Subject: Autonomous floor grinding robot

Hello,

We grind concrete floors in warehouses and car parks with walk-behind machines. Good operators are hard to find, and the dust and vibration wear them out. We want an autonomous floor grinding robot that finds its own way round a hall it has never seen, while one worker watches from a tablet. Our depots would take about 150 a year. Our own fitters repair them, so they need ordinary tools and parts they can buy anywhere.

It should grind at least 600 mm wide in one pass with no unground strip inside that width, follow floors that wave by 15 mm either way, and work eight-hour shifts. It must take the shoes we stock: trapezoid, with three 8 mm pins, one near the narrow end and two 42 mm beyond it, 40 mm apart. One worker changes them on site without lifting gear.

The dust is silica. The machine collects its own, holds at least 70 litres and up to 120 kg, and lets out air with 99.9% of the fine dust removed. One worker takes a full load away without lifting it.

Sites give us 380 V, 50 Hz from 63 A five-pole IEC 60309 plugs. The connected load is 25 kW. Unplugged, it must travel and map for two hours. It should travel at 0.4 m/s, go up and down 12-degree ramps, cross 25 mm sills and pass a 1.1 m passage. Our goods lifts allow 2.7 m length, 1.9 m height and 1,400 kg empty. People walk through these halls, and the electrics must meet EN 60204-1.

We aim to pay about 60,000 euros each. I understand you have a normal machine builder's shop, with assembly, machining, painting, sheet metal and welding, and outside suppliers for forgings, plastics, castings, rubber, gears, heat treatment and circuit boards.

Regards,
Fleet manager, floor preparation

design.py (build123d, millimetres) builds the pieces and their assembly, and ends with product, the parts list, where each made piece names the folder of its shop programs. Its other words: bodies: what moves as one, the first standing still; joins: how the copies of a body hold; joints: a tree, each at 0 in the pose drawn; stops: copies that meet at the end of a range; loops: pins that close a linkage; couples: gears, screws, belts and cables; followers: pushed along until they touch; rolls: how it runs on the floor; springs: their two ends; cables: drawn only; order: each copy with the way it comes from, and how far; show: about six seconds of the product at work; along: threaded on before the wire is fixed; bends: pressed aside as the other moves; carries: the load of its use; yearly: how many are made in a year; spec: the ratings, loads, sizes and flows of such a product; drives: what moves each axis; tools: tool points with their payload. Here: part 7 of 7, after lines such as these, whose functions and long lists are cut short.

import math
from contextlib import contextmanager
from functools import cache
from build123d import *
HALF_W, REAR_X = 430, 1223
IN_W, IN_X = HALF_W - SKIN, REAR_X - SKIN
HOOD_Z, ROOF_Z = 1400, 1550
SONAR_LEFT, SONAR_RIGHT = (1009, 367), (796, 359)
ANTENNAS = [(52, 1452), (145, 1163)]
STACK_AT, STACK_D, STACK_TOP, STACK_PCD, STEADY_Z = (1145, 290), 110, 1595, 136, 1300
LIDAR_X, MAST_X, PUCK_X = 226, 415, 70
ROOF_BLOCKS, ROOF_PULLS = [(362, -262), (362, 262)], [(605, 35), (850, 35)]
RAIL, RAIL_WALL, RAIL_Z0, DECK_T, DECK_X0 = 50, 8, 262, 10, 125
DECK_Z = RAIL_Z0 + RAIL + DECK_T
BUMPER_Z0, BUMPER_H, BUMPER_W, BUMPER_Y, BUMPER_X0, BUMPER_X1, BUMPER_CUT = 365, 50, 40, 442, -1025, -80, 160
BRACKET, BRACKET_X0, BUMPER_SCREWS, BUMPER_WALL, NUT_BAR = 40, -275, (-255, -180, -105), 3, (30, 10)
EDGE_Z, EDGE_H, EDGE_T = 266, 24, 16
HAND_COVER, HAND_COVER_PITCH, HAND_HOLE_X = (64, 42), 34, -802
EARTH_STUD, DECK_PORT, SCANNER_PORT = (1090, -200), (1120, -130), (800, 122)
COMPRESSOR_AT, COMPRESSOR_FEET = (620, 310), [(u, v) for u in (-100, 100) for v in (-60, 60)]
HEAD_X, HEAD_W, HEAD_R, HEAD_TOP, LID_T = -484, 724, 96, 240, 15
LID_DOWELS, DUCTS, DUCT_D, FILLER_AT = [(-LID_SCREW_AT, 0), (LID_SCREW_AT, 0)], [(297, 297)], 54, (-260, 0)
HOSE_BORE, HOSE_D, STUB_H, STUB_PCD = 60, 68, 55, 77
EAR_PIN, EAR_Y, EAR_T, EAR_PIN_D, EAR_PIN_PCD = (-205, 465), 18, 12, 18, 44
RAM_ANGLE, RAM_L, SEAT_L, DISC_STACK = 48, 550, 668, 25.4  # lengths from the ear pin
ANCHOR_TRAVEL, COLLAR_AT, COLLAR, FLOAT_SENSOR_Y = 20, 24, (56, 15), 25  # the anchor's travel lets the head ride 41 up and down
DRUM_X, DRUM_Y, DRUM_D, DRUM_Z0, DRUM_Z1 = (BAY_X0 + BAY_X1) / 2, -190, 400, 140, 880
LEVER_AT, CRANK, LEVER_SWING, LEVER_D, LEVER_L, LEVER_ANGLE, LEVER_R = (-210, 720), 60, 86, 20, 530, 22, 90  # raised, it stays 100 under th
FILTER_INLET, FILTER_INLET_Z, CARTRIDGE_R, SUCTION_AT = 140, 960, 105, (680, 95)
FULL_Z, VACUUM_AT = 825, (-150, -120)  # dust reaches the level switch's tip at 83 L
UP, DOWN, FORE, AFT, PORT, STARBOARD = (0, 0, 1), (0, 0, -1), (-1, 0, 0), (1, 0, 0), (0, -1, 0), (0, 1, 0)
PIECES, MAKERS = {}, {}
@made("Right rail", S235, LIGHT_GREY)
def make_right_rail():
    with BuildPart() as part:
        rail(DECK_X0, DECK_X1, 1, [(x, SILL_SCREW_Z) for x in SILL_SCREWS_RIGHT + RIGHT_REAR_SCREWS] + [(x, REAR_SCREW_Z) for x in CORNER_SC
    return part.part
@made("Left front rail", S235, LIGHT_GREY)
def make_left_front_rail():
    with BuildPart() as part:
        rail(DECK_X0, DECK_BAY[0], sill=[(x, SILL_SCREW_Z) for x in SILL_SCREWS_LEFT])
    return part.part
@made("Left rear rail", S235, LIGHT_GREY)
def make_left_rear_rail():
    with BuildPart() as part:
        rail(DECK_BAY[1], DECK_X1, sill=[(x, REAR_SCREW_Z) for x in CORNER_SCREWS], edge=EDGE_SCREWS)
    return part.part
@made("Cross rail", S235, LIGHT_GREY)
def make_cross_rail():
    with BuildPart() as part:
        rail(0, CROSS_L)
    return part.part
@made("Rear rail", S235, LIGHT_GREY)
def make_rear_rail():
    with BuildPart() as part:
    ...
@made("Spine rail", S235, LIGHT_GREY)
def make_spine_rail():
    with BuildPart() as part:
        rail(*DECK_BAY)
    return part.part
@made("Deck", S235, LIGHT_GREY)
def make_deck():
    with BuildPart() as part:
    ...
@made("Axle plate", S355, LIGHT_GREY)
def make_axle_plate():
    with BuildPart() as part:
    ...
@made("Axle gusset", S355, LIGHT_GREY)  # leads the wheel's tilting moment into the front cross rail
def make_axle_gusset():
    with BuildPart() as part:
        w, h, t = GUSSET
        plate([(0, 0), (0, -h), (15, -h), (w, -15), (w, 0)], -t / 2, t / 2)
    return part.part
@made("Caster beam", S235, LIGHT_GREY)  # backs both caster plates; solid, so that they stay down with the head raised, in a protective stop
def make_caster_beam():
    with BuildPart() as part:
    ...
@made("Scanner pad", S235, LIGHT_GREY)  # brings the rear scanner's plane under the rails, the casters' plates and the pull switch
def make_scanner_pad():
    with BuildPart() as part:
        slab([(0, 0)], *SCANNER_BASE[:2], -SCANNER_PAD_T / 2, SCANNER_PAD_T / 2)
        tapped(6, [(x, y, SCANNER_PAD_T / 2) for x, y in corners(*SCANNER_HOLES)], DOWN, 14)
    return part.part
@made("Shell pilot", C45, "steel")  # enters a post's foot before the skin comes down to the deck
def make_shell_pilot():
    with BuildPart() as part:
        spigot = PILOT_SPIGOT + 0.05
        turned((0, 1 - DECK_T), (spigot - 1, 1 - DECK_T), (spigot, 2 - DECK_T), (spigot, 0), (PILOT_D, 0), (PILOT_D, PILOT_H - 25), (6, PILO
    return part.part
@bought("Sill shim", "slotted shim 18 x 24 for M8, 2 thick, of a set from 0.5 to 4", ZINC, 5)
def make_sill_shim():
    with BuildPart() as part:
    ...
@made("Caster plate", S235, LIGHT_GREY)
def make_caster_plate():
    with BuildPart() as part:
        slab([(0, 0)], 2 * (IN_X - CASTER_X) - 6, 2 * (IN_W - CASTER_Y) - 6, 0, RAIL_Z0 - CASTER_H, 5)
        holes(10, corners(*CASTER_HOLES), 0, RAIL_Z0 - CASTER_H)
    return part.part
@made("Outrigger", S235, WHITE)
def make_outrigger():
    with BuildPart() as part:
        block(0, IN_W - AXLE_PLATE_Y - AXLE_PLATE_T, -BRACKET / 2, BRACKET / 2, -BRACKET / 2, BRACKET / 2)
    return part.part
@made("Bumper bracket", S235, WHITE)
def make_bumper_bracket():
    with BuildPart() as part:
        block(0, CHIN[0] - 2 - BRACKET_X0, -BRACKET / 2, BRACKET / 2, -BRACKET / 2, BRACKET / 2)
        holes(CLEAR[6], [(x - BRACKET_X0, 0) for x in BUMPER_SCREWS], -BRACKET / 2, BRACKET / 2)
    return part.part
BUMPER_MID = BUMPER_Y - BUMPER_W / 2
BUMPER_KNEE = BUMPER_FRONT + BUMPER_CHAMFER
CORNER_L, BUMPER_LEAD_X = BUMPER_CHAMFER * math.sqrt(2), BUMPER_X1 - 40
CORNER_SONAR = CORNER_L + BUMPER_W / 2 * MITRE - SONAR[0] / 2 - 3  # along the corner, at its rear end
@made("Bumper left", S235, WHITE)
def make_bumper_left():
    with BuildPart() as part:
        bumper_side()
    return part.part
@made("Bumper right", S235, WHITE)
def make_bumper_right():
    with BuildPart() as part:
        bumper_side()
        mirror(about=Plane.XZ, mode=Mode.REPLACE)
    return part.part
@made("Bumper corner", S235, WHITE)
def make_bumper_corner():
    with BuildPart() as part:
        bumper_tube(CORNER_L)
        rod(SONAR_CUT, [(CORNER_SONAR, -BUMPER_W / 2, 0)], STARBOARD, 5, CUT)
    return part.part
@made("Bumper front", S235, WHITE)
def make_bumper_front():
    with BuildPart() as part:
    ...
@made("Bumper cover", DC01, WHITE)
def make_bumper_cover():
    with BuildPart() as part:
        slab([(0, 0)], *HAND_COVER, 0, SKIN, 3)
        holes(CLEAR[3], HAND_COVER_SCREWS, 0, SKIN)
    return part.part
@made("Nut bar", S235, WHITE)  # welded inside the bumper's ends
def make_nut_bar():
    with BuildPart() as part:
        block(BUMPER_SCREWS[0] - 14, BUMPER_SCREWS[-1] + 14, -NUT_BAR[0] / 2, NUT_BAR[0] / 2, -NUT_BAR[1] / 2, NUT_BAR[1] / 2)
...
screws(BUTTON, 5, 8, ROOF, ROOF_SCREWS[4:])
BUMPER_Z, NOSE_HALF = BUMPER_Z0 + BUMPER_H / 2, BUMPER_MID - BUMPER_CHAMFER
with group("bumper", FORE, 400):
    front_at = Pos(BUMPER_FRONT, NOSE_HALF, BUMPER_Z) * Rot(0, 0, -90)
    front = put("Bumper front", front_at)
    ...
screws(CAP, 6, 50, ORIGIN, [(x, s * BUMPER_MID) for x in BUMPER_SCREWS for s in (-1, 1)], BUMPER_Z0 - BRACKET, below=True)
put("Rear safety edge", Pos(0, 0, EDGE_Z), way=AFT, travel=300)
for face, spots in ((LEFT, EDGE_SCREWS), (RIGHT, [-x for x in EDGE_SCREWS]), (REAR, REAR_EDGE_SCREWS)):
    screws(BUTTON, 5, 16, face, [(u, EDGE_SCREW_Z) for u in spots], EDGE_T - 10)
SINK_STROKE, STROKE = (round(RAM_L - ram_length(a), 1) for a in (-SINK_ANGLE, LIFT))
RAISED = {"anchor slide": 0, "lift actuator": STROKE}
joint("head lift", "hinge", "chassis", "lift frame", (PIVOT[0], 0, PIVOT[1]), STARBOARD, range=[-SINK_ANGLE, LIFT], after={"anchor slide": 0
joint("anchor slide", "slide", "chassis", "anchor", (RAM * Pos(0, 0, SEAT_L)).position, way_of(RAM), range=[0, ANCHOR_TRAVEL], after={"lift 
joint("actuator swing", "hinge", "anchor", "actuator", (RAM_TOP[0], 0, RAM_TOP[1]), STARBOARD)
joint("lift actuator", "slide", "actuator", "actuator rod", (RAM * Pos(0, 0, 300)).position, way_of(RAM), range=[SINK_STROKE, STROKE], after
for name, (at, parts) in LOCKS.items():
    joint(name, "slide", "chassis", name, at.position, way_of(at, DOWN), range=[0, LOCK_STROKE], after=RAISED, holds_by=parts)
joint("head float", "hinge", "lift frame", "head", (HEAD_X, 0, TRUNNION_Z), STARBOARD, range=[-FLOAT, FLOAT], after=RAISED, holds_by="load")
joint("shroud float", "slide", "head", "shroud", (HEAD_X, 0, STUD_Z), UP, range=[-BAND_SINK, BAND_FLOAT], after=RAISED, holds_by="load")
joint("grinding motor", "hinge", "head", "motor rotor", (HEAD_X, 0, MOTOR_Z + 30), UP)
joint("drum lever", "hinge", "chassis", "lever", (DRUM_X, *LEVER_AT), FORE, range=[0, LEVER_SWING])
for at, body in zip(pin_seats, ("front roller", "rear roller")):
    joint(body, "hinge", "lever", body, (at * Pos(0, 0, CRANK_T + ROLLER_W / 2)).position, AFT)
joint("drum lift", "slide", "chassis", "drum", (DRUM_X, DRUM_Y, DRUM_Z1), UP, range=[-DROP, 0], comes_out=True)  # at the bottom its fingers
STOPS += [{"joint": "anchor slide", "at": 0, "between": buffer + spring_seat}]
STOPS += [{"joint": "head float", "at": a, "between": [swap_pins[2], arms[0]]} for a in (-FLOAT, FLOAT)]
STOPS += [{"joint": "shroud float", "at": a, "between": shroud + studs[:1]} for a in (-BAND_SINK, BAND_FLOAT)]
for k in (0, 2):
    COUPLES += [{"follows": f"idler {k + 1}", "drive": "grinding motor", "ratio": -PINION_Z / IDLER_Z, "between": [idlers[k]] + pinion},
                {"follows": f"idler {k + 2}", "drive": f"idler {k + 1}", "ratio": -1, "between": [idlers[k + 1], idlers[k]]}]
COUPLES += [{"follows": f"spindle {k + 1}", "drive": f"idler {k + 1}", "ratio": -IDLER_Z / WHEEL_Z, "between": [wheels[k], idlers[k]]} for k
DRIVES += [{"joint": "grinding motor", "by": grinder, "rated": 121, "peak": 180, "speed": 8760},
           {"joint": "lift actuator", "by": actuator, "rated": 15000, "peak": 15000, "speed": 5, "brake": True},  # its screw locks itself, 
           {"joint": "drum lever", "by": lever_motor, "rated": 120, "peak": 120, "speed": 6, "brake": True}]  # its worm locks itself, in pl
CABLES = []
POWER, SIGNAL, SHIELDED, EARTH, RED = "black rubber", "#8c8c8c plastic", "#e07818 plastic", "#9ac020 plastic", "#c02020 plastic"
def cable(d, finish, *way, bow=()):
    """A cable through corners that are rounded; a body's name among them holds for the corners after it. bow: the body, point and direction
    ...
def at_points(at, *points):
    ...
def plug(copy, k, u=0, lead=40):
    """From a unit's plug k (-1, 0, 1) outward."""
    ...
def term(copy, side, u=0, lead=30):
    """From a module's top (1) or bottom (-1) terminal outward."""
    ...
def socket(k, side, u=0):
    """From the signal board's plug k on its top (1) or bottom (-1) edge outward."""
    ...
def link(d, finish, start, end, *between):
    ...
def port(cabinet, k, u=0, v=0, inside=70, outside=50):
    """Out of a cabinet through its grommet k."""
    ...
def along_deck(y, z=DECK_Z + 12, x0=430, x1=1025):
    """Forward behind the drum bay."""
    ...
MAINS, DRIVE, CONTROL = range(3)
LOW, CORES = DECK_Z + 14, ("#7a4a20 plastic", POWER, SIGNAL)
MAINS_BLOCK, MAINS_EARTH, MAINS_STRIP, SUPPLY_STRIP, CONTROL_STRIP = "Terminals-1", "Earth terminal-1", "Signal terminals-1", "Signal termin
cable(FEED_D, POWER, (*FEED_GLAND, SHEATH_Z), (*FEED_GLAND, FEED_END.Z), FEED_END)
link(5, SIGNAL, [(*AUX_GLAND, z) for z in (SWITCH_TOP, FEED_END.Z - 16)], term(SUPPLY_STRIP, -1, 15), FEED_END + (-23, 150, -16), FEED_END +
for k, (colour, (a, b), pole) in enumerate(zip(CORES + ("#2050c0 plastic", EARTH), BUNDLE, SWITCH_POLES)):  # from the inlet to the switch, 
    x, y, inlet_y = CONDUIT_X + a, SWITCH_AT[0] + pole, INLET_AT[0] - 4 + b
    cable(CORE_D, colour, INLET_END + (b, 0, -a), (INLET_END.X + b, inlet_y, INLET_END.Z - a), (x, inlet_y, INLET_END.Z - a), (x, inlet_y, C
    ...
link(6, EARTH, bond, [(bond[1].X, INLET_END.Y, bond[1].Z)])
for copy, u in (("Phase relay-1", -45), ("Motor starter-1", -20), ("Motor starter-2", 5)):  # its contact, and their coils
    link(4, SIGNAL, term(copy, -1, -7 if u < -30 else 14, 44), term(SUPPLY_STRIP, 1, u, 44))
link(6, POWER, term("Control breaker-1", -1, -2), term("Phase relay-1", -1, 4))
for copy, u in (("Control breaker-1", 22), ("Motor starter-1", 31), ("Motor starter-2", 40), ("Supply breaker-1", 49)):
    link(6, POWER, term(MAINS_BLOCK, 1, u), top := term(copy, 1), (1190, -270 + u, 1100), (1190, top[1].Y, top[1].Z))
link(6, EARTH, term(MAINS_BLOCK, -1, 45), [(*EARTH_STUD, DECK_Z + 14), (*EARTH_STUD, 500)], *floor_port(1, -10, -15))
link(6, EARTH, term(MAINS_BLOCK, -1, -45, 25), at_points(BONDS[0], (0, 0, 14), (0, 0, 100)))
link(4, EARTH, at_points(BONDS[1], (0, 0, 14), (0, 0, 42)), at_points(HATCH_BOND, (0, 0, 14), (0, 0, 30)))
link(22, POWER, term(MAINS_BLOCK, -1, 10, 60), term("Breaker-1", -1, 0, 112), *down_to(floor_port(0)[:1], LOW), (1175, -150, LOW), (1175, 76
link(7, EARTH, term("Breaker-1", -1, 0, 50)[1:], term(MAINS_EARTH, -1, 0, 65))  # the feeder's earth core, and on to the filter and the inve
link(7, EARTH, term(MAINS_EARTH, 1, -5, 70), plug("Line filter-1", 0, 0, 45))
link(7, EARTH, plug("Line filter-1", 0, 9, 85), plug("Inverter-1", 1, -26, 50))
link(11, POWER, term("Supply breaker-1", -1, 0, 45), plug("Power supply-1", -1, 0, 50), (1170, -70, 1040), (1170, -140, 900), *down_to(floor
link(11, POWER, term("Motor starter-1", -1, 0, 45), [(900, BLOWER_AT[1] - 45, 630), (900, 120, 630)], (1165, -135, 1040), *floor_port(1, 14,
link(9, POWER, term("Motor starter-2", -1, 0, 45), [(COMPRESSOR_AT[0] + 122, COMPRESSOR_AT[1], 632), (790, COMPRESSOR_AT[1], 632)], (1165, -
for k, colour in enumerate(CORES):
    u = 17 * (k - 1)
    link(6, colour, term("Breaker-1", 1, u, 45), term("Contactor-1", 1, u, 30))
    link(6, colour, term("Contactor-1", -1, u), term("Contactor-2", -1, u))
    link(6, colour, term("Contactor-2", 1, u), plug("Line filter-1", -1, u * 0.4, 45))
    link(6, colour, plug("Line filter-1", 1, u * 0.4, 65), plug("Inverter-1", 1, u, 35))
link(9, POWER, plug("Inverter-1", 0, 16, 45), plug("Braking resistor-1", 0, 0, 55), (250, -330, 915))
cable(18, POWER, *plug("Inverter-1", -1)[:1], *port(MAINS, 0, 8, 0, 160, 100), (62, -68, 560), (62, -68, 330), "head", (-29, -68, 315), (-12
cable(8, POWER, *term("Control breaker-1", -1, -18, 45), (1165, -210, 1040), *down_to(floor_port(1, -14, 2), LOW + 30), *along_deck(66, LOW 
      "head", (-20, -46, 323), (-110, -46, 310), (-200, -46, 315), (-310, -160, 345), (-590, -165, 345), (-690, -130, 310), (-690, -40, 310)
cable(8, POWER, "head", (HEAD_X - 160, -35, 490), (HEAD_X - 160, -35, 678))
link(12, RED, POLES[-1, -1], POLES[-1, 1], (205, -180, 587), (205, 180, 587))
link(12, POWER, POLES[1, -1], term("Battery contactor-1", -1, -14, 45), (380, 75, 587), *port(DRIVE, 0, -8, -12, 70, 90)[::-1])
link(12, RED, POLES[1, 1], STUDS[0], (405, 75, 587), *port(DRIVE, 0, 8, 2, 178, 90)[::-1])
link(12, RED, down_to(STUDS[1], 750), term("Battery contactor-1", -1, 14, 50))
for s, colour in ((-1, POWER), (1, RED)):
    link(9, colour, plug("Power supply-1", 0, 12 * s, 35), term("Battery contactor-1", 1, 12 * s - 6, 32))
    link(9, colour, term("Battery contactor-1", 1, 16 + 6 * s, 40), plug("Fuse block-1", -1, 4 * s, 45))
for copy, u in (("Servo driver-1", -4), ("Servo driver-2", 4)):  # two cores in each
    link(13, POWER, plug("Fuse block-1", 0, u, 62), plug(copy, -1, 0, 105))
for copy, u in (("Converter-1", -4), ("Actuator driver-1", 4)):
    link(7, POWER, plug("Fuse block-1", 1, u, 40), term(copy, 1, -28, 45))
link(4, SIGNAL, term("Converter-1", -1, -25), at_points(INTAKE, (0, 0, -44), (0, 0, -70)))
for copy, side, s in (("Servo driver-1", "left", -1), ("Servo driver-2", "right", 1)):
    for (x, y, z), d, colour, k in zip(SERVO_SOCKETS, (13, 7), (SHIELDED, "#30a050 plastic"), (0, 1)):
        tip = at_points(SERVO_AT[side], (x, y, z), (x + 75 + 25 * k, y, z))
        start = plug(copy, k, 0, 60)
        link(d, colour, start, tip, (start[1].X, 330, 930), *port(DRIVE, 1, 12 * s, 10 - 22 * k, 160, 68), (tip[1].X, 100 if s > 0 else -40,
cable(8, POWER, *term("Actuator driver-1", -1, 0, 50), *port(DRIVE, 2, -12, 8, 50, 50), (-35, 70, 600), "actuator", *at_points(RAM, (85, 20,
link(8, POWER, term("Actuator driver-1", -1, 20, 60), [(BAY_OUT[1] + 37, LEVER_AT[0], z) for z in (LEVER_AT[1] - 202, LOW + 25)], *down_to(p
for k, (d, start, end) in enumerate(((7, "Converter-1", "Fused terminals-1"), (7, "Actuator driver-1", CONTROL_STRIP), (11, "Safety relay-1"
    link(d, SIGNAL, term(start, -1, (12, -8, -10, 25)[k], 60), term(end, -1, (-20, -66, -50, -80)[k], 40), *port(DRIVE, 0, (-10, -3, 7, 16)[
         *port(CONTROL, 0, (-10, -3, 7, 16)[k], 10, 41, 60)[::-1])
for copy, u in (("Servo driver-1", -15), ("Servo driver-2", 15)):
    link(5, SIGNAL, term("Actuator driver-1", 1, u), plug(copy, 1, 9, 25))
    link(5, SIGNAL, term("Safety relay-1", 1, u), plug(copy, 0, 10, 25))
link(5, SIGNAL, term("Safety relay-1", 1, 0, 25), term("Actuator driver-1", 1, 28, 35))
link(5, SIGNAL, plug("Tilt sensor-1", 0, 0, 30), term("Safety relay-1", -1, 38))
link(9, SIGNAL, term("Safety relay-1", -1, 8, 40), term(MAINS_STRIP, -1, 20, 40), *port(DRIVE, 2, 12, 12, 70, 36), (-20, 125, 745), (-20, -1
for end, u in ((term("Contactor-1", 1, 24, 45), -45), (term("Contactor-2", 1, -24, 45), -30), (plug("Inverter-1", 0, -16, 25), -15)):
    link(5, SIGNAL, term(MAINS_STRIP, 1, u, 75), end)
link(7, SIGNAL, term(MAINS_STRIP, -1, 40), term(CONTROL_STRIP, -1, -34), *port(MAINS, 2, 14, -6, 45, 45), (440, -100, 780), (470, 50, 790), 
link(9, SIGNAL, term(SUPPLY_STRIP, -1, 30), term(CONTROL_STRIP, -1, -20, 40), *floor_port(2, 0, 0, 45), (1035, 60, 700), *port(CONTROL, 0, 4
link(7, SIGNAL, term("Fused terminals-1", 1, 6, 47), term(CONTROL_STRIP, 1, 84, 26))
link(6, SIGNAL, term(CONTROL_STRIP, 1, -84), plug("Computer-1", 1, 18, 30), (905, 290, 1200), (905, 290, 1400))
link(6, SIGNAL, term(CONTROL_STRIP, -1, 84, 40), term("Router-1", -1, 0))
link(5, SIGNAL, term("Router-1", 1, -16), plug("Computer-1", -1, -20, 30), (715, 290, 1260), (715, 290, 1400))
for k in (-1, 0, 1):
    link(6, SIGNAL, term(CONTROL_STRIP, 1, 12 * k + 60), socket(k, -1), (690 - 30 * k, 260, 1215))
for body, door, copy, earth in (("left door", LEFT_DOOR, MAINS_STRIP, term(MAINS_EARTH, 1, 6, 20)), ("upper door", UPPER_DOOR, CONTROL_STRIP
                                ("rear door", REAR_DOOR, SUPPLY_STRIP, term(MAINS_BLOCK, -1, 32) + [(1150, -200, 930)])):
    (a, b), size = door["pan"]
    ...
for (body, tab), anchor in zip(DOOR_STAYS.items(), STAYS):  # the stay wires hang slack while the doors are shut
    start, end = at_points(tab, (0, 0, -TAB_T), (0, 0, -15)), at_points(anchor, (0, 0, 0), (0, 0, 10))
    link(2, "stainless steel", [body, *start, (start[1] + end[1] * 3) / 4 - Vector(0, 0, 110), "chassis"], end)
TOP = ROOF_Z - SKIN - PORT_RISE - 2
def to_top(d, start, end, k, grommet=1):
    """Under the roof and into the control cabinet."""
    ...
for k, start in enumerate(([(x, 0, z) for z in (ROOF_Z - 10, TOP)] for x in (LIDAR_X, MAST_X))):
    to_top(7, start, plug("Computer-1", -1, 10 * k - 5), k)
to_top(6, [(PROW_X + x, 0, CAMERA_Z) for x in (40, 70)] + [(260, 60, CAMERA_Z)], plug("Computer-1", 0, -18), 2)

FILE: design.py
to_top(6, [(PUCK_X, 0, HOOD_Z - 14), (PUCK_X, 0, 1355), (220, 70, 1355), (330, 100, TOP)], term(CONTROL_STRIP, 1, -70) + [(890, 300, 1200), (890, 300, 1440)], 3)
to_top(5, [(DRUM_X, DRUM_Y, z) for z in (SHEET_TOP + LEVEL_HEAD, TOP)] + [(790, -130, TOP + 14)], term(CONTROL_STRIP, 1, -56) + [(875, 300, 1200), (875, 300, 1440)], 12)
to_top(5, at_points(DRUM, *[(*VACUUM_AT, PLENUM_TOP + VACUUM_H + z) for z in (0, 24)]) + [(590, -20, TOP + 22)], term(CONTROL_STRIP, 1, -42) + [(860, 300, 1200), (860, 300, 1440)], 13)
for k, y in enumerate((-HALF_W, IN_W)):
    back = [(x, y - 36, CAMERA_LEAD[1]) for x in (CHEEK_MID[0] + 19, CAMERA_LEAD[0])]
    inward = [(CAMERA_LEAD[0], 40 - HALF_W, CAMERA_LEAD[1])] if y < 0 else []
    to_top(5, back + inward + [(x, 10 * k - 5, BULKHEAD_PORT[1]) for x in (-260, -60)] + [(340, 80 + 10 * k, TOP - 10)], plug("Computer-1", 0, 6 + 12 * k), 4 + k)
for k, start in enumerate([[(x, y, ROOF_Z - 14), (x, y, TOP + 10), (420, 110, TOP + 10)] for x, y in ROOF_BLOCKS] + [[(REAR_X - 14, y, z), (1170, y, z), (1090, 120, TOP)] for y, z in ANTENNAS]):
    to_top(4, start, term("Router-1", 1, 7 * k - 4) + [(700, 280, 1250), (712, 280, 1440)], 8 + k)
for k, (x, y) in enumerate(CARTRIDGES):
    coil = (DRUM_X + x, DRUM_Y + y + 17, PLENUM_TOP + 66)
    to_top(5, [coil, (coil[0], 40, coil[2])], socket(1, 1, 8 * k - 8), k, 2)

for k, start in enumerate(([(SONAR_LEFT[0], y - HALF_W, SONAR_LEFT[1]) for y in (18, 32)] + [(1060, -380, 380), (1060, 60, 380), (900, 60, 400)], [(SONAR_RIGHT[0], HALF_W - y, SONAR_RIGHT[1]) for y in (18, 45)] + [(772, 300, 420), (772, 230, 560), (772, 160, 700)])):
    link(4, SIGNAL, start, term(CONTROL_STRIP, -1, 12 * k + 8), *port(CONTROL, 0, 16 - 6 * k, -14, 41, 40)[::-1])
link(4, SIGNAL, at_points(RAM, (0, FLOAT_SENSOR_Y, SEAT_FACES[0] + 12), *[(x, y, SEAT_L + SEAT_LEAD[1]) for x, y in ((0, FLOAT_SENSOR_Y), (0, SEAT_LEAD[0]), (70, SEAT_LEAD[0]))]) + [(330, 95, 1085), (440, 95, 1085), (600, 140, 985), (800, 140, 985)],
     term(CONTROL_STRIP, -1, -6), *port(CONTROL, 0, -18, 6, 41, 30)[::-1])
BUMPER_IN = BUMPER_Y - 33
for k, (s, start) in enumerate(((1, [(BUMPER_X0 + 18, 0, BUMPER_Z), (BUMPER_X0 + 33, 0, BUMPER_Z), (BUMPER_X0 + 30, NOSE_HALF - 4, BUMPER_Z + 17), (BUMPER_KNEE + 4, BUMPER_IN + 2, BUMPER_Z + 17)]),
                                *((s, at_points(CORNERS[s], *[(CORNER_SONAR, y - BUMPER_W / 2, 0) for y in (18, 30)]) + [(HAND_HOLE_X, s * BUMPER_MID, BUMPER_Z)]) for s in (-1, 1)))):
    hole = [(BUMPER_LEAD_X, s * y, BUMPER_Z + 4 * (k == 0) - 2) for y in (BUMPER_MID + 4, 370)]
    link(4, SIGNAL, start + hole + [(-100, s * 330, 595), (-100, s * 130, 595), (-60, s * 60, 850), (200, 120 - 5 * k, 1100), (440, 110 - 5 * k, 1100), (600, 140, 1000), (800, 140, 1000)], term(CONTROL_STRIP, -1, 12 * k + 36), *port(CONTROL, 0, 6 * k - 16, -16, 41, 30)[::-1])
link(4, POWER, [(BRACKET_X0 - 20, y, BUMPER_Z0 - 8) for y in (BUMPER_Y + EDGE_BACK, 385)] + [(-110, 360, 420), (-110, 320, 605), (-110, 135, 605)], term("Safety relay-1", -1, 16), *port(DRIVE, 2, 10, -12, 75, 30)[::-1])
link(4, POWER, [(REAR_X + 8, DECK_PORT[1], z) for z in (EDGE_Z, 245)] + [(DECK_PORT[0] + 2, DECK_PORT[1] - 2, z) for z in (245, LOW + 40)], term("Safety relay-1", -1, -16), *along_deck(52, LOW + 40, 440, 1040), (330, 120, LOW + 40), *port(DRIVE, 0, 0, -20, 75, 40)[::-1])
PULL_LEAD = (DECK_PORT[0] - 2, DECK_PORT[1] + 2)
link(4, SIGNAL, at_points(PULL_SWITCH, (10, 28, 22), (10, 42, 22)) + [(*PULL_LEAD, RAIL_Z0 - 22), (*PULL_LEAD, LOW + 40)], term("Safety relay-1", -1, -24), *along_deck(60, LOW + 40, 440, 1040), (325, 115, LOW + 40), *port(DRIVE, 0, -20, -2, 75, 40)[::-1])
back = at_points(REAR_SCAN, SCANNER_PLUG)[0]
link(6, SIGNAL, [back, back - (25, 0, 0), (*SCANNER_PORT, back.Z), (*SCANNER_PORT, LOW + 70), (720, 90, LOW + 70)], term("Safety relay-1", -1, -34), (440, 84, LOW + 40), (315, 110, LOW + 40), *port(DRIVE, 0, 20, -2, 75, 40)[::-1])
link(6, SIGNAL, at_points(FRONT_SCAN, SCANNER_PLUG, Vector(SCANNER_PLUG) - (40, 0, 0)) + [(x, 0, BULKHEAD_PORT[1] + 12) for x in (-260, -60)] + [(-35, 120, 900)], term("Safety relay-1", -1, 26), *port(DRIVE, 2, -8, -14, 75, 40)[::-1])

# Suction hose from the head to the filter, and the air line of the pulse valves
cable(HOSE_D, "#3a3a3c plastic", (-40, 70, 745), (230, 85, 820), *at_points(INLET_CUFF, (0, 0, CUFF_L + 165), (0, 0, CUFF_L)),
      bow=[("head", *at_points(HEAD_CUFF, (0, 0, CUFF_L)), UP), ("chassis", (-205, 200, 635), (0.1, -1, 0.7))])  # a concertina hose, which bends at 70 and shortens by 100 as the head rises
outlet, AIR_Y, AIR_Z = Vector(AIR_OUTLET) + (*COMPRESSOR_AT, DECK_Z + MOUNT_H), 145, PLENUM_TOP + 24
for x, y in shifted(CARTRIDGES, DRUM_X, DRUM_Y):  # one line of 16 bore, with a tee for each valve
    cable(20, "#2878d0 plastic", outlet, (outlet.X, AIR_Y, outlet.Z), (outlet.X, AIR_Y, 820), (1032, AIR_Y, 820), (1032, AIR_Y, AIR_Z), (x, AIR_Y, AIR_Z), (x, y + 44, AIR_Z))

def copies(name):
    return [at * MAKERS[name]() for at in AT[name]]


if __name__ == "__main__":
    assembly = Compound(children=[
        *copies("Deck"),  # Deck
        *copies("Right rail"),  # Right rail
        *copies("Left front rail"),  # Left front rail
        *copies("Left rear rail"),  # Left rear rail
        *copies("Cross rail"),  # Cross rail
        *copies("Rear rail"),  # Rear rail
        *copies("Spine rail"),  # Spine rail
        *copies("Caster beam"),  # Caster beam
        *copies("Axle plate"),  # Axle plate
        *copies("Axle gusset"),  # Axle gusset
        *copies("Caster plate"),  # Caster plate
        *copies("Outrigger"),  # Outrigger
        *copies("Bumper bracket"),  # Bumper bracket
        *copies("Scanner pad"),  # Scanner pad
        *copies("Shell pilot"),  # Shell pilot
        *copies("Hub housing"),  # Hub housing
        *copies("Axle seal"),  # Axle seal
        *copies("Axle"),  # Axle
        *copies("Axle bearing inner"),  # Axle bearing inner
        *copies("Axle bearing outer"),  # Axle bearing outer
        *copies("Seal sleeve"),  # Seal sleeve
        *copies("Axle shim"),  # Axle shim
        *copies("Hub cover"),  # Hub cover
        *copies("Long key 10"),  # Long key 10
        *copies("Key 10"),  # Key 10
        *copies("Reducer case"),  # Reducer case
        *copies("Reducer output"),  # Reducer output
        *copies("Reducer input"),  # Reducer input
        *copies("End washer"),  # End washer
        *copies("Lock washer M12"),  # Lock washer M12
        *copies("Bolt M12x25"),  # Bolt M12x25
        *copies("Servo stator"),  # Servo stator
        *copies("Servo rotor"),  # Servo rotor
        *copies("Cap screw M8x25"),  # Cap screw M8x25
        *copies("Bolt M10x60"),  # Bolt M10x60
        *copies("Wheel hub"),  # Wheel hub
        *copies("Drive wheel"),  # Drive wheel
        *copies("Hub cap"),  # Hub cap
        *copies("Button screw M8x40"),  # Button screw M8x40
        *copies("Caster wheel"),  # Caster wheel
        *copies("Caster top"),  # Caster top
        *copies("Caster fork"),  # Caster fork
        *copies("Bolt M10x16"),  # Bolt M10x16
        *copies("Earthing strap"),  # Earthing strap
        *copies("Button screw M6x12"),  # Button screw M6x12
        *copies("Grip eye"),  # Grip eye
        *copies("Pull switch"),  # Pull switch
        *copies("Button screw M5x12"),  # Button screw M5x12
        *copies("Safety scanner"),  # Safety scanner
        *copies("Cap screw M6x14"),  # Cap screw M6x14
        *copies("Lift tube"),  # Lift tube
        *copies("Lift ear"),  # Lift ear
        *copies("Lift arm"),  # Lift arm
        *copies("Pivot boss"),  # Pivot boss
        *copies("Pivot bush"),  # Pivot bush
        *copies("Trunnion bush"),  # Trunnion bush
        *copies("Pivot shim"),  # Pivot shim
        *copies("Pivot shaft"),  # Pivot shaft
        *copies("Lock body"),  # Lock body
        *copies("Lock bolt"),  # Lock bolt
        *copies("Battery"),  # Battery
        *copies("Battery frame"),  # Battery frame
        *copies("Battery strap"),  # Battery strap
        *copies("Battery pad"),  # Battery pad
        *copies("Bolt M6x16"),  # Bolt M6x16
        *copies("Rubber mount"),  # Rubber mount
        *copies("Blower"),  # Blower
        *copies("Compressor"),  # Compressor
        *copies("Bolt M8x12"),  # Bolt M8x12
        *copies("Cable duct"),  # Cable duct
        *copies("Button screw M6x10"),  # Button screw M6x10
        *copies("Deck grommet"),  # Deck grommet
        *copies("Suction hose"),  # Suction hose
        *copies("Hose clip"),  # Hose clip
        *copies("Earth stud"),  # Earth stud
        *copies("Filter beam"),  # Filter beam
        *copies("Frame tie"),  # Frame tie
        *copies("Post"),  # Post
        *copies("Spring seat"),  # Spring seat
        *copies("Upper cabinet"),  # Upper cabinet
        *copies("Plate standoff"),  # Plate standoff
        *copies("Clinch nut M5"),  # Clinch nut M5
        *copies("Upper cabinet side"),  # Upper cabinet side
        *copies("Post foot"),  # Post foot
        *copies("Mains cabinet"),  # Mains cabinet
        *copies("Front cabinet side"),  # Front cabinet side
        *copies("Drive cabinet"),  # Drive cabinet
        *copies("Intake side"),  # Intake side
        *copies("Outlet side"),  # Outlet side
        *copies("Bulkhead"),  # Bulkhead
        *copies("Bay wall"),  # Bay wall
        *copies("Drum stop"),  # Drum stop
        *copies("Drum keeper"),  # Drum keeper
        *copies("Funnel rail"),  # Funnel rail
        *copies("Bay back"),  # Bay back
        *copies("Prow"),  # Prow
        *copies("Left panel"),  # Left panel
        *copies("Tab"),  # Tab
        *copies("Right panel"),  # Right panel
        *copies("Hatch frame"),  # Hatch frame
        *copies("Rear panel"),  # Rear panel
        *copies("Rear cabinet"),  # Rear cabinet
        *copies("Rear cabinet side"),  # Rear cabinet side
        *copies("Feed side"),  # Feed side
        *copies("Clinch nut M4"),  # Clinch nut M4
        *copies("Corner panel"),  # Corner panel
        *copies("Left rebate"),  # Left rebate
        *copies("Upper rebate"),  # Upper rebate
        *copies("Rear rebate"),  # Rear rebate
        *copies("Bonding stud"),  # Bonding stud
        *copies("Filter fan"),  # Filter fan
        *copies("Vent"),  # Vent
        *copies("Battery isolator"),  # Battery isolator
        *copies("Isolator knob"),  # Isolator knob
        *copies("Mains conduit"),  # Mains conduit
        *copies("Conduit elbow"),  # Conduit elbow
        *copies("Elbow lid"),  # Elbow lid
        *copies("Main switch"),  # Main switch
        *copies("Switch spindle"),  # Switch spindle
        *copies("Switch housing"),  # Switch housing
        *copies("Switch lid"),  # Switch lid
        *copies("Grommet"),  # Grommet
        *copies("Mains entry A"),  # Mains entry A
        *copies("Mains entry B"),  # Mains entry B
        *copies("Mains entry C"),  # Mains entry C
        *copies("Drive entry A"),  # Drive entry A
        *copies("Drive entry B"),  # Drive entry B
        *copies("Drive entry C"),  # Drive entry C
        *copies("Control entry A"),  # Control entry A
        *copies("Control entry B"),  # Control entry B
        *copies("Control entry C"),  # Control entry C
        *copies("Supply entry A"),  # Supply entry A
        *copies("Supply entry B"),  # Supply entry B
        *copies("Supply entry C"),  # Supply entry C
        *copies("Feed entry A"),  # Feed entry A
        *copies("Left door seal"),  # Left door seal
        *copies("Upper door seal"),  # Upper door seal
        *copies("Rear door seal"),  # Rear door seal
        *copies("Hatch seal"),  # Hatch seal
        *copies("Sink seal"),  # Sink seal
        *copies("Button screw M5x8"),  # Button screw M5x8
        *copies("Anchor bush"),  # Anchor bush
        *copies("Seat grommet"),  # Seat grommet
        *copies("Float sensor"),  # Float sensor
        *copies("Actuator case"),  # Actuator case
        *copies("Actuator rod"),  # Actuator rod
        *copies("Eye bolt"),  # Eye bolt
        *copies("Actuator pin"),  # Actuator pin
        *copies("Spring collar"),  # Spring collar
        *copies("Preload spring"),  # Preload spring
        *copies("Spring stack"),  # Spring stack
        *copies("Lock nut M20"),  # Lock nut M20
        *copies("Rear guide"),  # Rear guide
        *copies("Front guide"),  # Front guide
        *copies("Pivot pad"),  # Pivot pad
        *copies("Button screw M6x16"),  # Button screw M6x16
        *copies("Lever spacer"),  # Lever spacer
        *copies("Lever bar"),  # Lever bar
        *copies("Idle crank"),  # Idle crank
        *copies("Drive crank"),  # Drive crank
        *copies("Crank pin"),  # Crank pin
        *copies("Crank roller inner"),  # Crank roller inner
        *copies("Crank roller outer"),  # Crank roller outer
        *copies("Roller washer"),  # Roller washer
        *copies("Lever pivot"),  # Lever pivot
        *copies("Lever motor"),  # Lever motor
        *copies("Lever shaft"),  # Lever shaft
        *copies("Crank washer"),  # Crank washer
        *copies("Flat screw M6x16"),  # Flat screw M6x16
        *copies("Foot washer"),  # Foot washer
        *copies("Bolt M8x20"),  # Bolt M8x20
        *copies("Sill shim"),  # Sill shim
        *copies("Button screw M8x16"),  # Button screw M8x16
        *copies("Ear pin"),  # Ear pin
        *copies("Button screw M5x16"),  # Button screw M5x16
        *copies("Exhaust hose"),  # Exhaust hose
        *copies("Blower panel"),  # Blower panel
        *copies("Drum floor"),  # Drum floor
        *copies("Drum shell"),  # Drum shell
        *copies("Drum collar"),  # Drum collar
        *copies("Drum rim"),  # Drum rim
        *copies("Drum lug"),  # Drum lug
        *copies("Drum finger"),  # Drum finger
        *copies("Drum gusset"),  # Drum gusset
        *copies("Drum handle"),  # Drum handle
        *copies("Trolley deck"),  # Trolley deck
        *copies("Trolley band"),  # Trolley band
        *copies("Trolley handle"),  # Trolley handle
        *copies("Trolley stem"),  # Trolley stem
        *copies("Trolley fork"),  # Trolley fork
        *copies("Trolley wheel"),  # Trolley wheel
        *copies("Lock nut M10"),  # Lock nut M10
        *copies("Bolt M6x10"),  # Bolt M6x10
        *copies("Filter shell"),  # Filter shell
        *copies("Inlet baffle"),  # Inlet baffle
        *copies("Tube sheet"),  # Tube sheet
        *copies("Inlet pipe"),  # Inlet pipe
        *copies("Suction pipe"),  # Suction pipe
        *copies("Hopper"),  # Hopper
        *copies("Drum gasket"),  # Drum gasket
        *copies("Hose cuff"),  # Hose cuff
        *copies("Cartridge socket"),  # Cartridge socket
        *copies("Final filter"),  # Final filter
        *copies("Level switch"),  # Level switch
        *copies("Cartridge"),  # Cartridge
        *copies("Plenum gasket"),  # Plenum gasket
        *copies("Plenum flange"),  # Plenum flange
        *copies("Plenum wall"),  # Plenum wall
        *copies("Plenum lid"),  # Plenum lid
        *copies("Bolt M8x25"),  # Bolt M8x25
        *copies("Lid gland"),  # Lid gland
        *copies("Vacuum sensor"),  # Vacuum sensor
        *copies("Pulse valve"),  # Pulse valve
        *copies("Cap screw M5x10"),  # Cap screw M5x10
        *copies("Silencer flange"),  # Silencer flange
        *copies("Silencer pipe"),  # Silencer pipe
        *copies("Silencer tube"),  # Silencer tube
        *copies("Silencer steady"),  # Silencer steady
        *copies("Silencer liner"),  # Silencer liner
        *copies("Silencer cap"),  # Silencer cap
        *copies("Bolt M6x12"),  # Bolt M6x12
        *copies("Cap screw M5x12"),  # Cap screw M5x12
        *copies("Stack guard"),  # Stack guard
        *copies("Gear case"),  # Gear case
        *copies("Idler stud"),  # Idler stud
        *copies("Spindle seal"),  # Spindle seal
        *copies("Spindle"),  # Spindle
        *copies("Spindle bearing inner"),  # Spindle bearing inner
        *copies("Spindle bearing outer"),  # Spindle bearing outer
        *copies("Outer spacer"),  # Outer spacer
        *copies("Inner spacer"),  # Inner spacer
        *copies("Bearing cap"),  # Bearing cap
        *copies("Cap screw M6x20"),  # Cap screw M6x20
        *copies("Spindle gear"),  # Spindle gear
        *copies("Tool plate"),  # Tool plate
        *copies("Shoe magnet"),  # Shoe magnet
        *copies("Diamond shoe"),  # Diamond shoe
        *copies("Plate coupling"),  # Plate coupling
        *copies("Lock washer M10"),  # Lock washer M10
        *copies("Cap screw M10x30"),  # Cap screw M10x30
        *copies("Idler gear"),  # Idler gear
        *copies("Idler bearing inner"),  # Idler bearing inner
        *copies("Idler bearing outer"),  # Idler bearing outer
        *copies("Idler spacer"),  # Idler spacer
        *copies("Idler washer"),  # Idler washer
        *copies("Bolt M10x20"),  # Bolt M10x20
        *copies("Dowel"),  # Dowel
        *copies("Drain plug"),  # Drain plug
        *copies("Case gasket"),  # Case gasket
        *copies("Case lid"),  # Case lid
        *copies("Motor ring"),  # Motor ring
        *copies("Flat screw M6x30"),  # Flat screw M6x30
        *copies("Oil plug"),  # Oil plug
        *copies("Hose stub"),  # Hose stub
        *copies("Head foot"),  # Head foot
        *copies("Head post"),  # Head post
        *copies("Post washer"),  # Post washer
        *copies("Bolt M10x25"),  # Bolt M10x25
        *copies("Motor seal"),  # Motor seal
        *copies("Motor stator"),  # Motor stator
        *copies("Motor rotor"),  # Motor rotor
        *copies("Fan gland"),  # Fan gland
        *copies("Pinion spacer"),  # Pinion spacer
        *copies("Key 12"),  # Key 12
        *copies("Pinion"),  # Pinion
        *copies("Pinion washer"),  # Pinion washer
        *copies("Lock washer M16"),  # Lock washer M16
        *copies("Bolt M16x40"),  # Bolt M16x40
        *copies("Shroud"),  # Shroud
        *copies("Skirt"),  # Skirt
        *copies("Skirt strip"),  # Skirt strip
        *copies("Rivet"),  # Rivet
        *copies("Shroud wiper"),  # Shroud wiper
        *copies("Shroud stud"),  # Shroud stud
        *copies("Swap pin"),  # Swap pin
        *copies("Linch pin"),  # Linch pin
        *copies("Mains backplate"),  # Mains backplate
        *copies("Inverter"),  # Inverter
        *copies("Cap screw M5x8"),  # Cap screw M5x8
        *copies("Line filter"),  # Line filter
        *copies("Braking resistor"),  # Braking resistor
        *copies("Mounting rail"),  # Mounting rail
        *copies("Button screw M5x6"),  # Button screw M5x6
        *copies("Breaker"),  # Breaker
        *copies("Contactor"),  # Contactor
        *copies("Earth terminal"),  # Earth terminal
        *copies("Signal terminals"),  # Signal terminals
        *copies("Cap screw M6x12"),  # Cap screw M6x12
        *copies("Drive backplate"),  # Drive backplate
        *copies("Power supply"),  # Power supply
        *copies("Servo driver"),  # Servo driver
        *copies("Fuse block"),  # Fuse block
        *copies("Tilt sensor"),  # Tilt sensor
        *copies("Battery contactor"),  # Battery contactor
        *copies("Converter"),  # Converter
        *copies("Actuator driver"),  # Actuator driver
        *copies("Safety relay"),  # Safety relay
        *copies("Control backplate"),  # Control backplate
        *copies("Board standoff"),  # Board standoff
        *copies("Signal board"),  # Signal board
        *copies("Button screw M3x6"),  # Button screw M3x6
        *copies("Computer"),  # Computer
        *copies("Control terminals"),  # Control terminals
        *copies("Fused terminals"),  # Fused terminals
        *copies("Router"),  # Router
        *copies("Supply backplate"),  # Supply backplate
        *copies("Leakage breaker"),  # Leakage breaker
        *copies("Control breaker"),  # Control breaker
        *copies("Phase relay"),  # Phase relay
        *copies("Motor starter"),  # Motor starter
        *copies("Supply breaker"),  # Supply breaker
        *copies("Terminals"),  # Terminals
        *copies("Door washer"),  # Door washer
        *copies("Left door"),  # Left door
        *copies("Small pan"),  # Small pan
        *copies("Stop button"),  # Stop button
        *copies("Button nut"),  # Button nut
        *copies("Contact block"),  # Contact block
        *copies("Drum button"),  # Drum button
        *copies("Light bar"),  # Light bar
        *copies("Door bush"),  # Door bush
        *copies("Latch cam"),  # Latch cam
        *copies("Latch body"),  # Latch body
        *copies("Button screw M4x8"),  # Button screw M4x8
        *copies("Upper door"),  # Upper door
        *copies("Reset button"),  # Reset button
        *copies("Rear door"),  # Rear door
        *copies("Large pan"),  # Large pan
        *copies("Pilot lamp"),  # Pilot lamp
        *copies("Selector"),  # Selector
        *copies("Lower door"),  # Lower door
        *copies("Left hinge rod"),  # Left hinge rod
        *copies("Right hinge rod"),  # Right hinge rod
        *copies("Rear hinge rod"),  # Rear hinge rod
        *copies("Prow camera"),  # Prow camera
        *copies("Cheek grommet"),  # Cheek grommet
        *copies("Sonar"),  # Sonar
        *copies("Antenna"),  # Antenna
        *copies("Inlet box"),  # Inlet box
        *copies("Inlet flange"),  # Inlet flange
        *copies("Inlet cover"),  # Inlet cover
        *copies("Mains inlet"),  # Mains inlet
        *copies("Switch plate"),  # Switch plate
        *copies("Button screw M5x25"),  # Button screw M5x25
        *copies("Switch knob"),  # Switch knob
        *copies("Camera mount"),  # Camera mount
        *copies("Cheek camera"),  # Cheek camera
        *copies("Low hatch"),  # Low hatch
        *copies("Pull"),  # Pull
        *copies("Big hatch"),  # Big hatch
        *copies("Corner hatch"),  # Corner hatch
        *copies("Blower hatch"),  # Blower hatch
        *copies("Rear hatch"),  # Rear hatch
        *copies("Filter flap"),  # Filter flap
        *copies("Fixed leaf"),  # Fixed leaf
        *copies("Moving leaf"),  # Moving leaf
        *copies("Bay cover"),  # Bay cover
        *copies("Hood"),  # Hood
        *copies("Hood pad"),  # Hood pad
        *copies("Radar puck"),  # Radar puck
        *copies("Roof"),  # Roof
        *copies("Lidar base"),  # Lidar base
        *copies("Lidar"),  # Lidar
        *copies("Lidar post"),  # Lidar post
        *copies("Lidar cap"),  # Lidar cap
        *copies("Flat screw M5x20"),  # Flat screw M5x20
        *copies("Mast base"),  # Mast base
        *copies("Small lidar"),  # Small lidar
        *copies("Mast post"),  # Mast post
        *copies("Mast cap"),  # Mast cap
        *copies("Roof aerial"),  # Roof aerial
        *copies("Roof hatch"),  # Roof hatch
        *copies("Roof pull"),  # Roof pull
        *copies("Bumper front"),  # Bumper front
        *copies("Bumper corner"),  # Bumper corner
        *copies("Bumper left"),  # Bumper left
        *copies("Bumper right"),  # Bumper right
        *copies("Nut bar"),  # Nut bar
        *copies("Edge carrier"),  # Edge carrier
        *copies("Bumper sonar"),  # Bumper sonar
        *copies("Bumper grommet"),  # Bumper grommet
        *copies("Bumper plug"),  # Bumper plug
        *copies("Bumper cover"),  # Bumper cover
        *copies("Front safety edge"),  # Front safety edge
        *copies("Cap screw M6x50"),  # Cap screw M6x50
        *copies("Rear safety edge"),  # Rear safety edge
    ])

product = {
    "name": "Autonomous floor grinding robot",
    "yearly": 150,
    "pieces": PIECES,
    "bodies": BODIES,
    "joins": JOINS,
    "joints": JOINTS,
    "stops": STOPS,
    "loops": [{"between": ["actuator rod", "lift frame"], "at": [EAR_PIN[0], 0, EAR_PIN[1]], "axis": STARBOARD}],
    "couples": COUPLES,
    "followers": [{"joint": "drum lift", "between": [lugs[0], rollers[1]], "toward": -1}],
    "springs": [{"copy": preload[0], "from": ["anchor", (RAM * Pos(0, 0, SPRING_FOOT)).position], "to": ["chassis", (RAM * Pos(0, 0, SEAT_FACES[0])).position]}],
    "bends": [[f"{name} door seal-1", f"{name} door-1"] for name in SEALED_DOORS],  # the door's heel rolls over its seal
    "drives": DRIVES,
    "tools": [{"on": "Gear case-1", "at": [HEAD_X, 0, 0], "payload_kg": 0}, {"on": floor[0], "at": [DRUM_X, DRUM_Y, DRUM_Z0], "payload_kg": 120}],
    "rolls": {"along": FORE, "wheels": WHEELS},
    "carries": [{"on": floor, "newtons": 1200}],
    "cables": CABLES,
    "order": ORDER,
    "show": [
        {"move": RAISED, "seconds": 1.5},
        {"move": {"roll": 300}, "seconds": 1},
        {"move": {"lift actuator": 0}, "seconds": 1},
        {"move": {"lift actuator": SINK_STROKE, "anchor slide": -SINK_STROKE}, "seconds": 0.3},
        {"move": {"roll": 1100, "grinding motor": 3600}, "seconds": 2.5, "steady": True},
        {"move": {"drum lever": LEVER_SWING}, "seconds": 1},
        {"move": {"drum lever": 0}, "seconds": 1},
    ],
    "spec": {"grams": 1250000, "size": [2450, 930, 1690], "volts": 380, "watts": 25000, "flows": [
        {"of": "air", "bar": 0.2, "in": [HEAD_X + DUCTS[0][0], DUCTS[0][1], CASE_PARTING], "out": [HEAD_X + DUCTS[0][0], DUCTS[0][1], HEAD_TOP + STUB_H - 3], "bore": 48},
        {"of": "air", "bar": 0.2, "in": [*SUCTION_AT, SHEET_TOP - 3], "out": [*STACK_AT, STACK_TOP - 10]},
    ]},
}
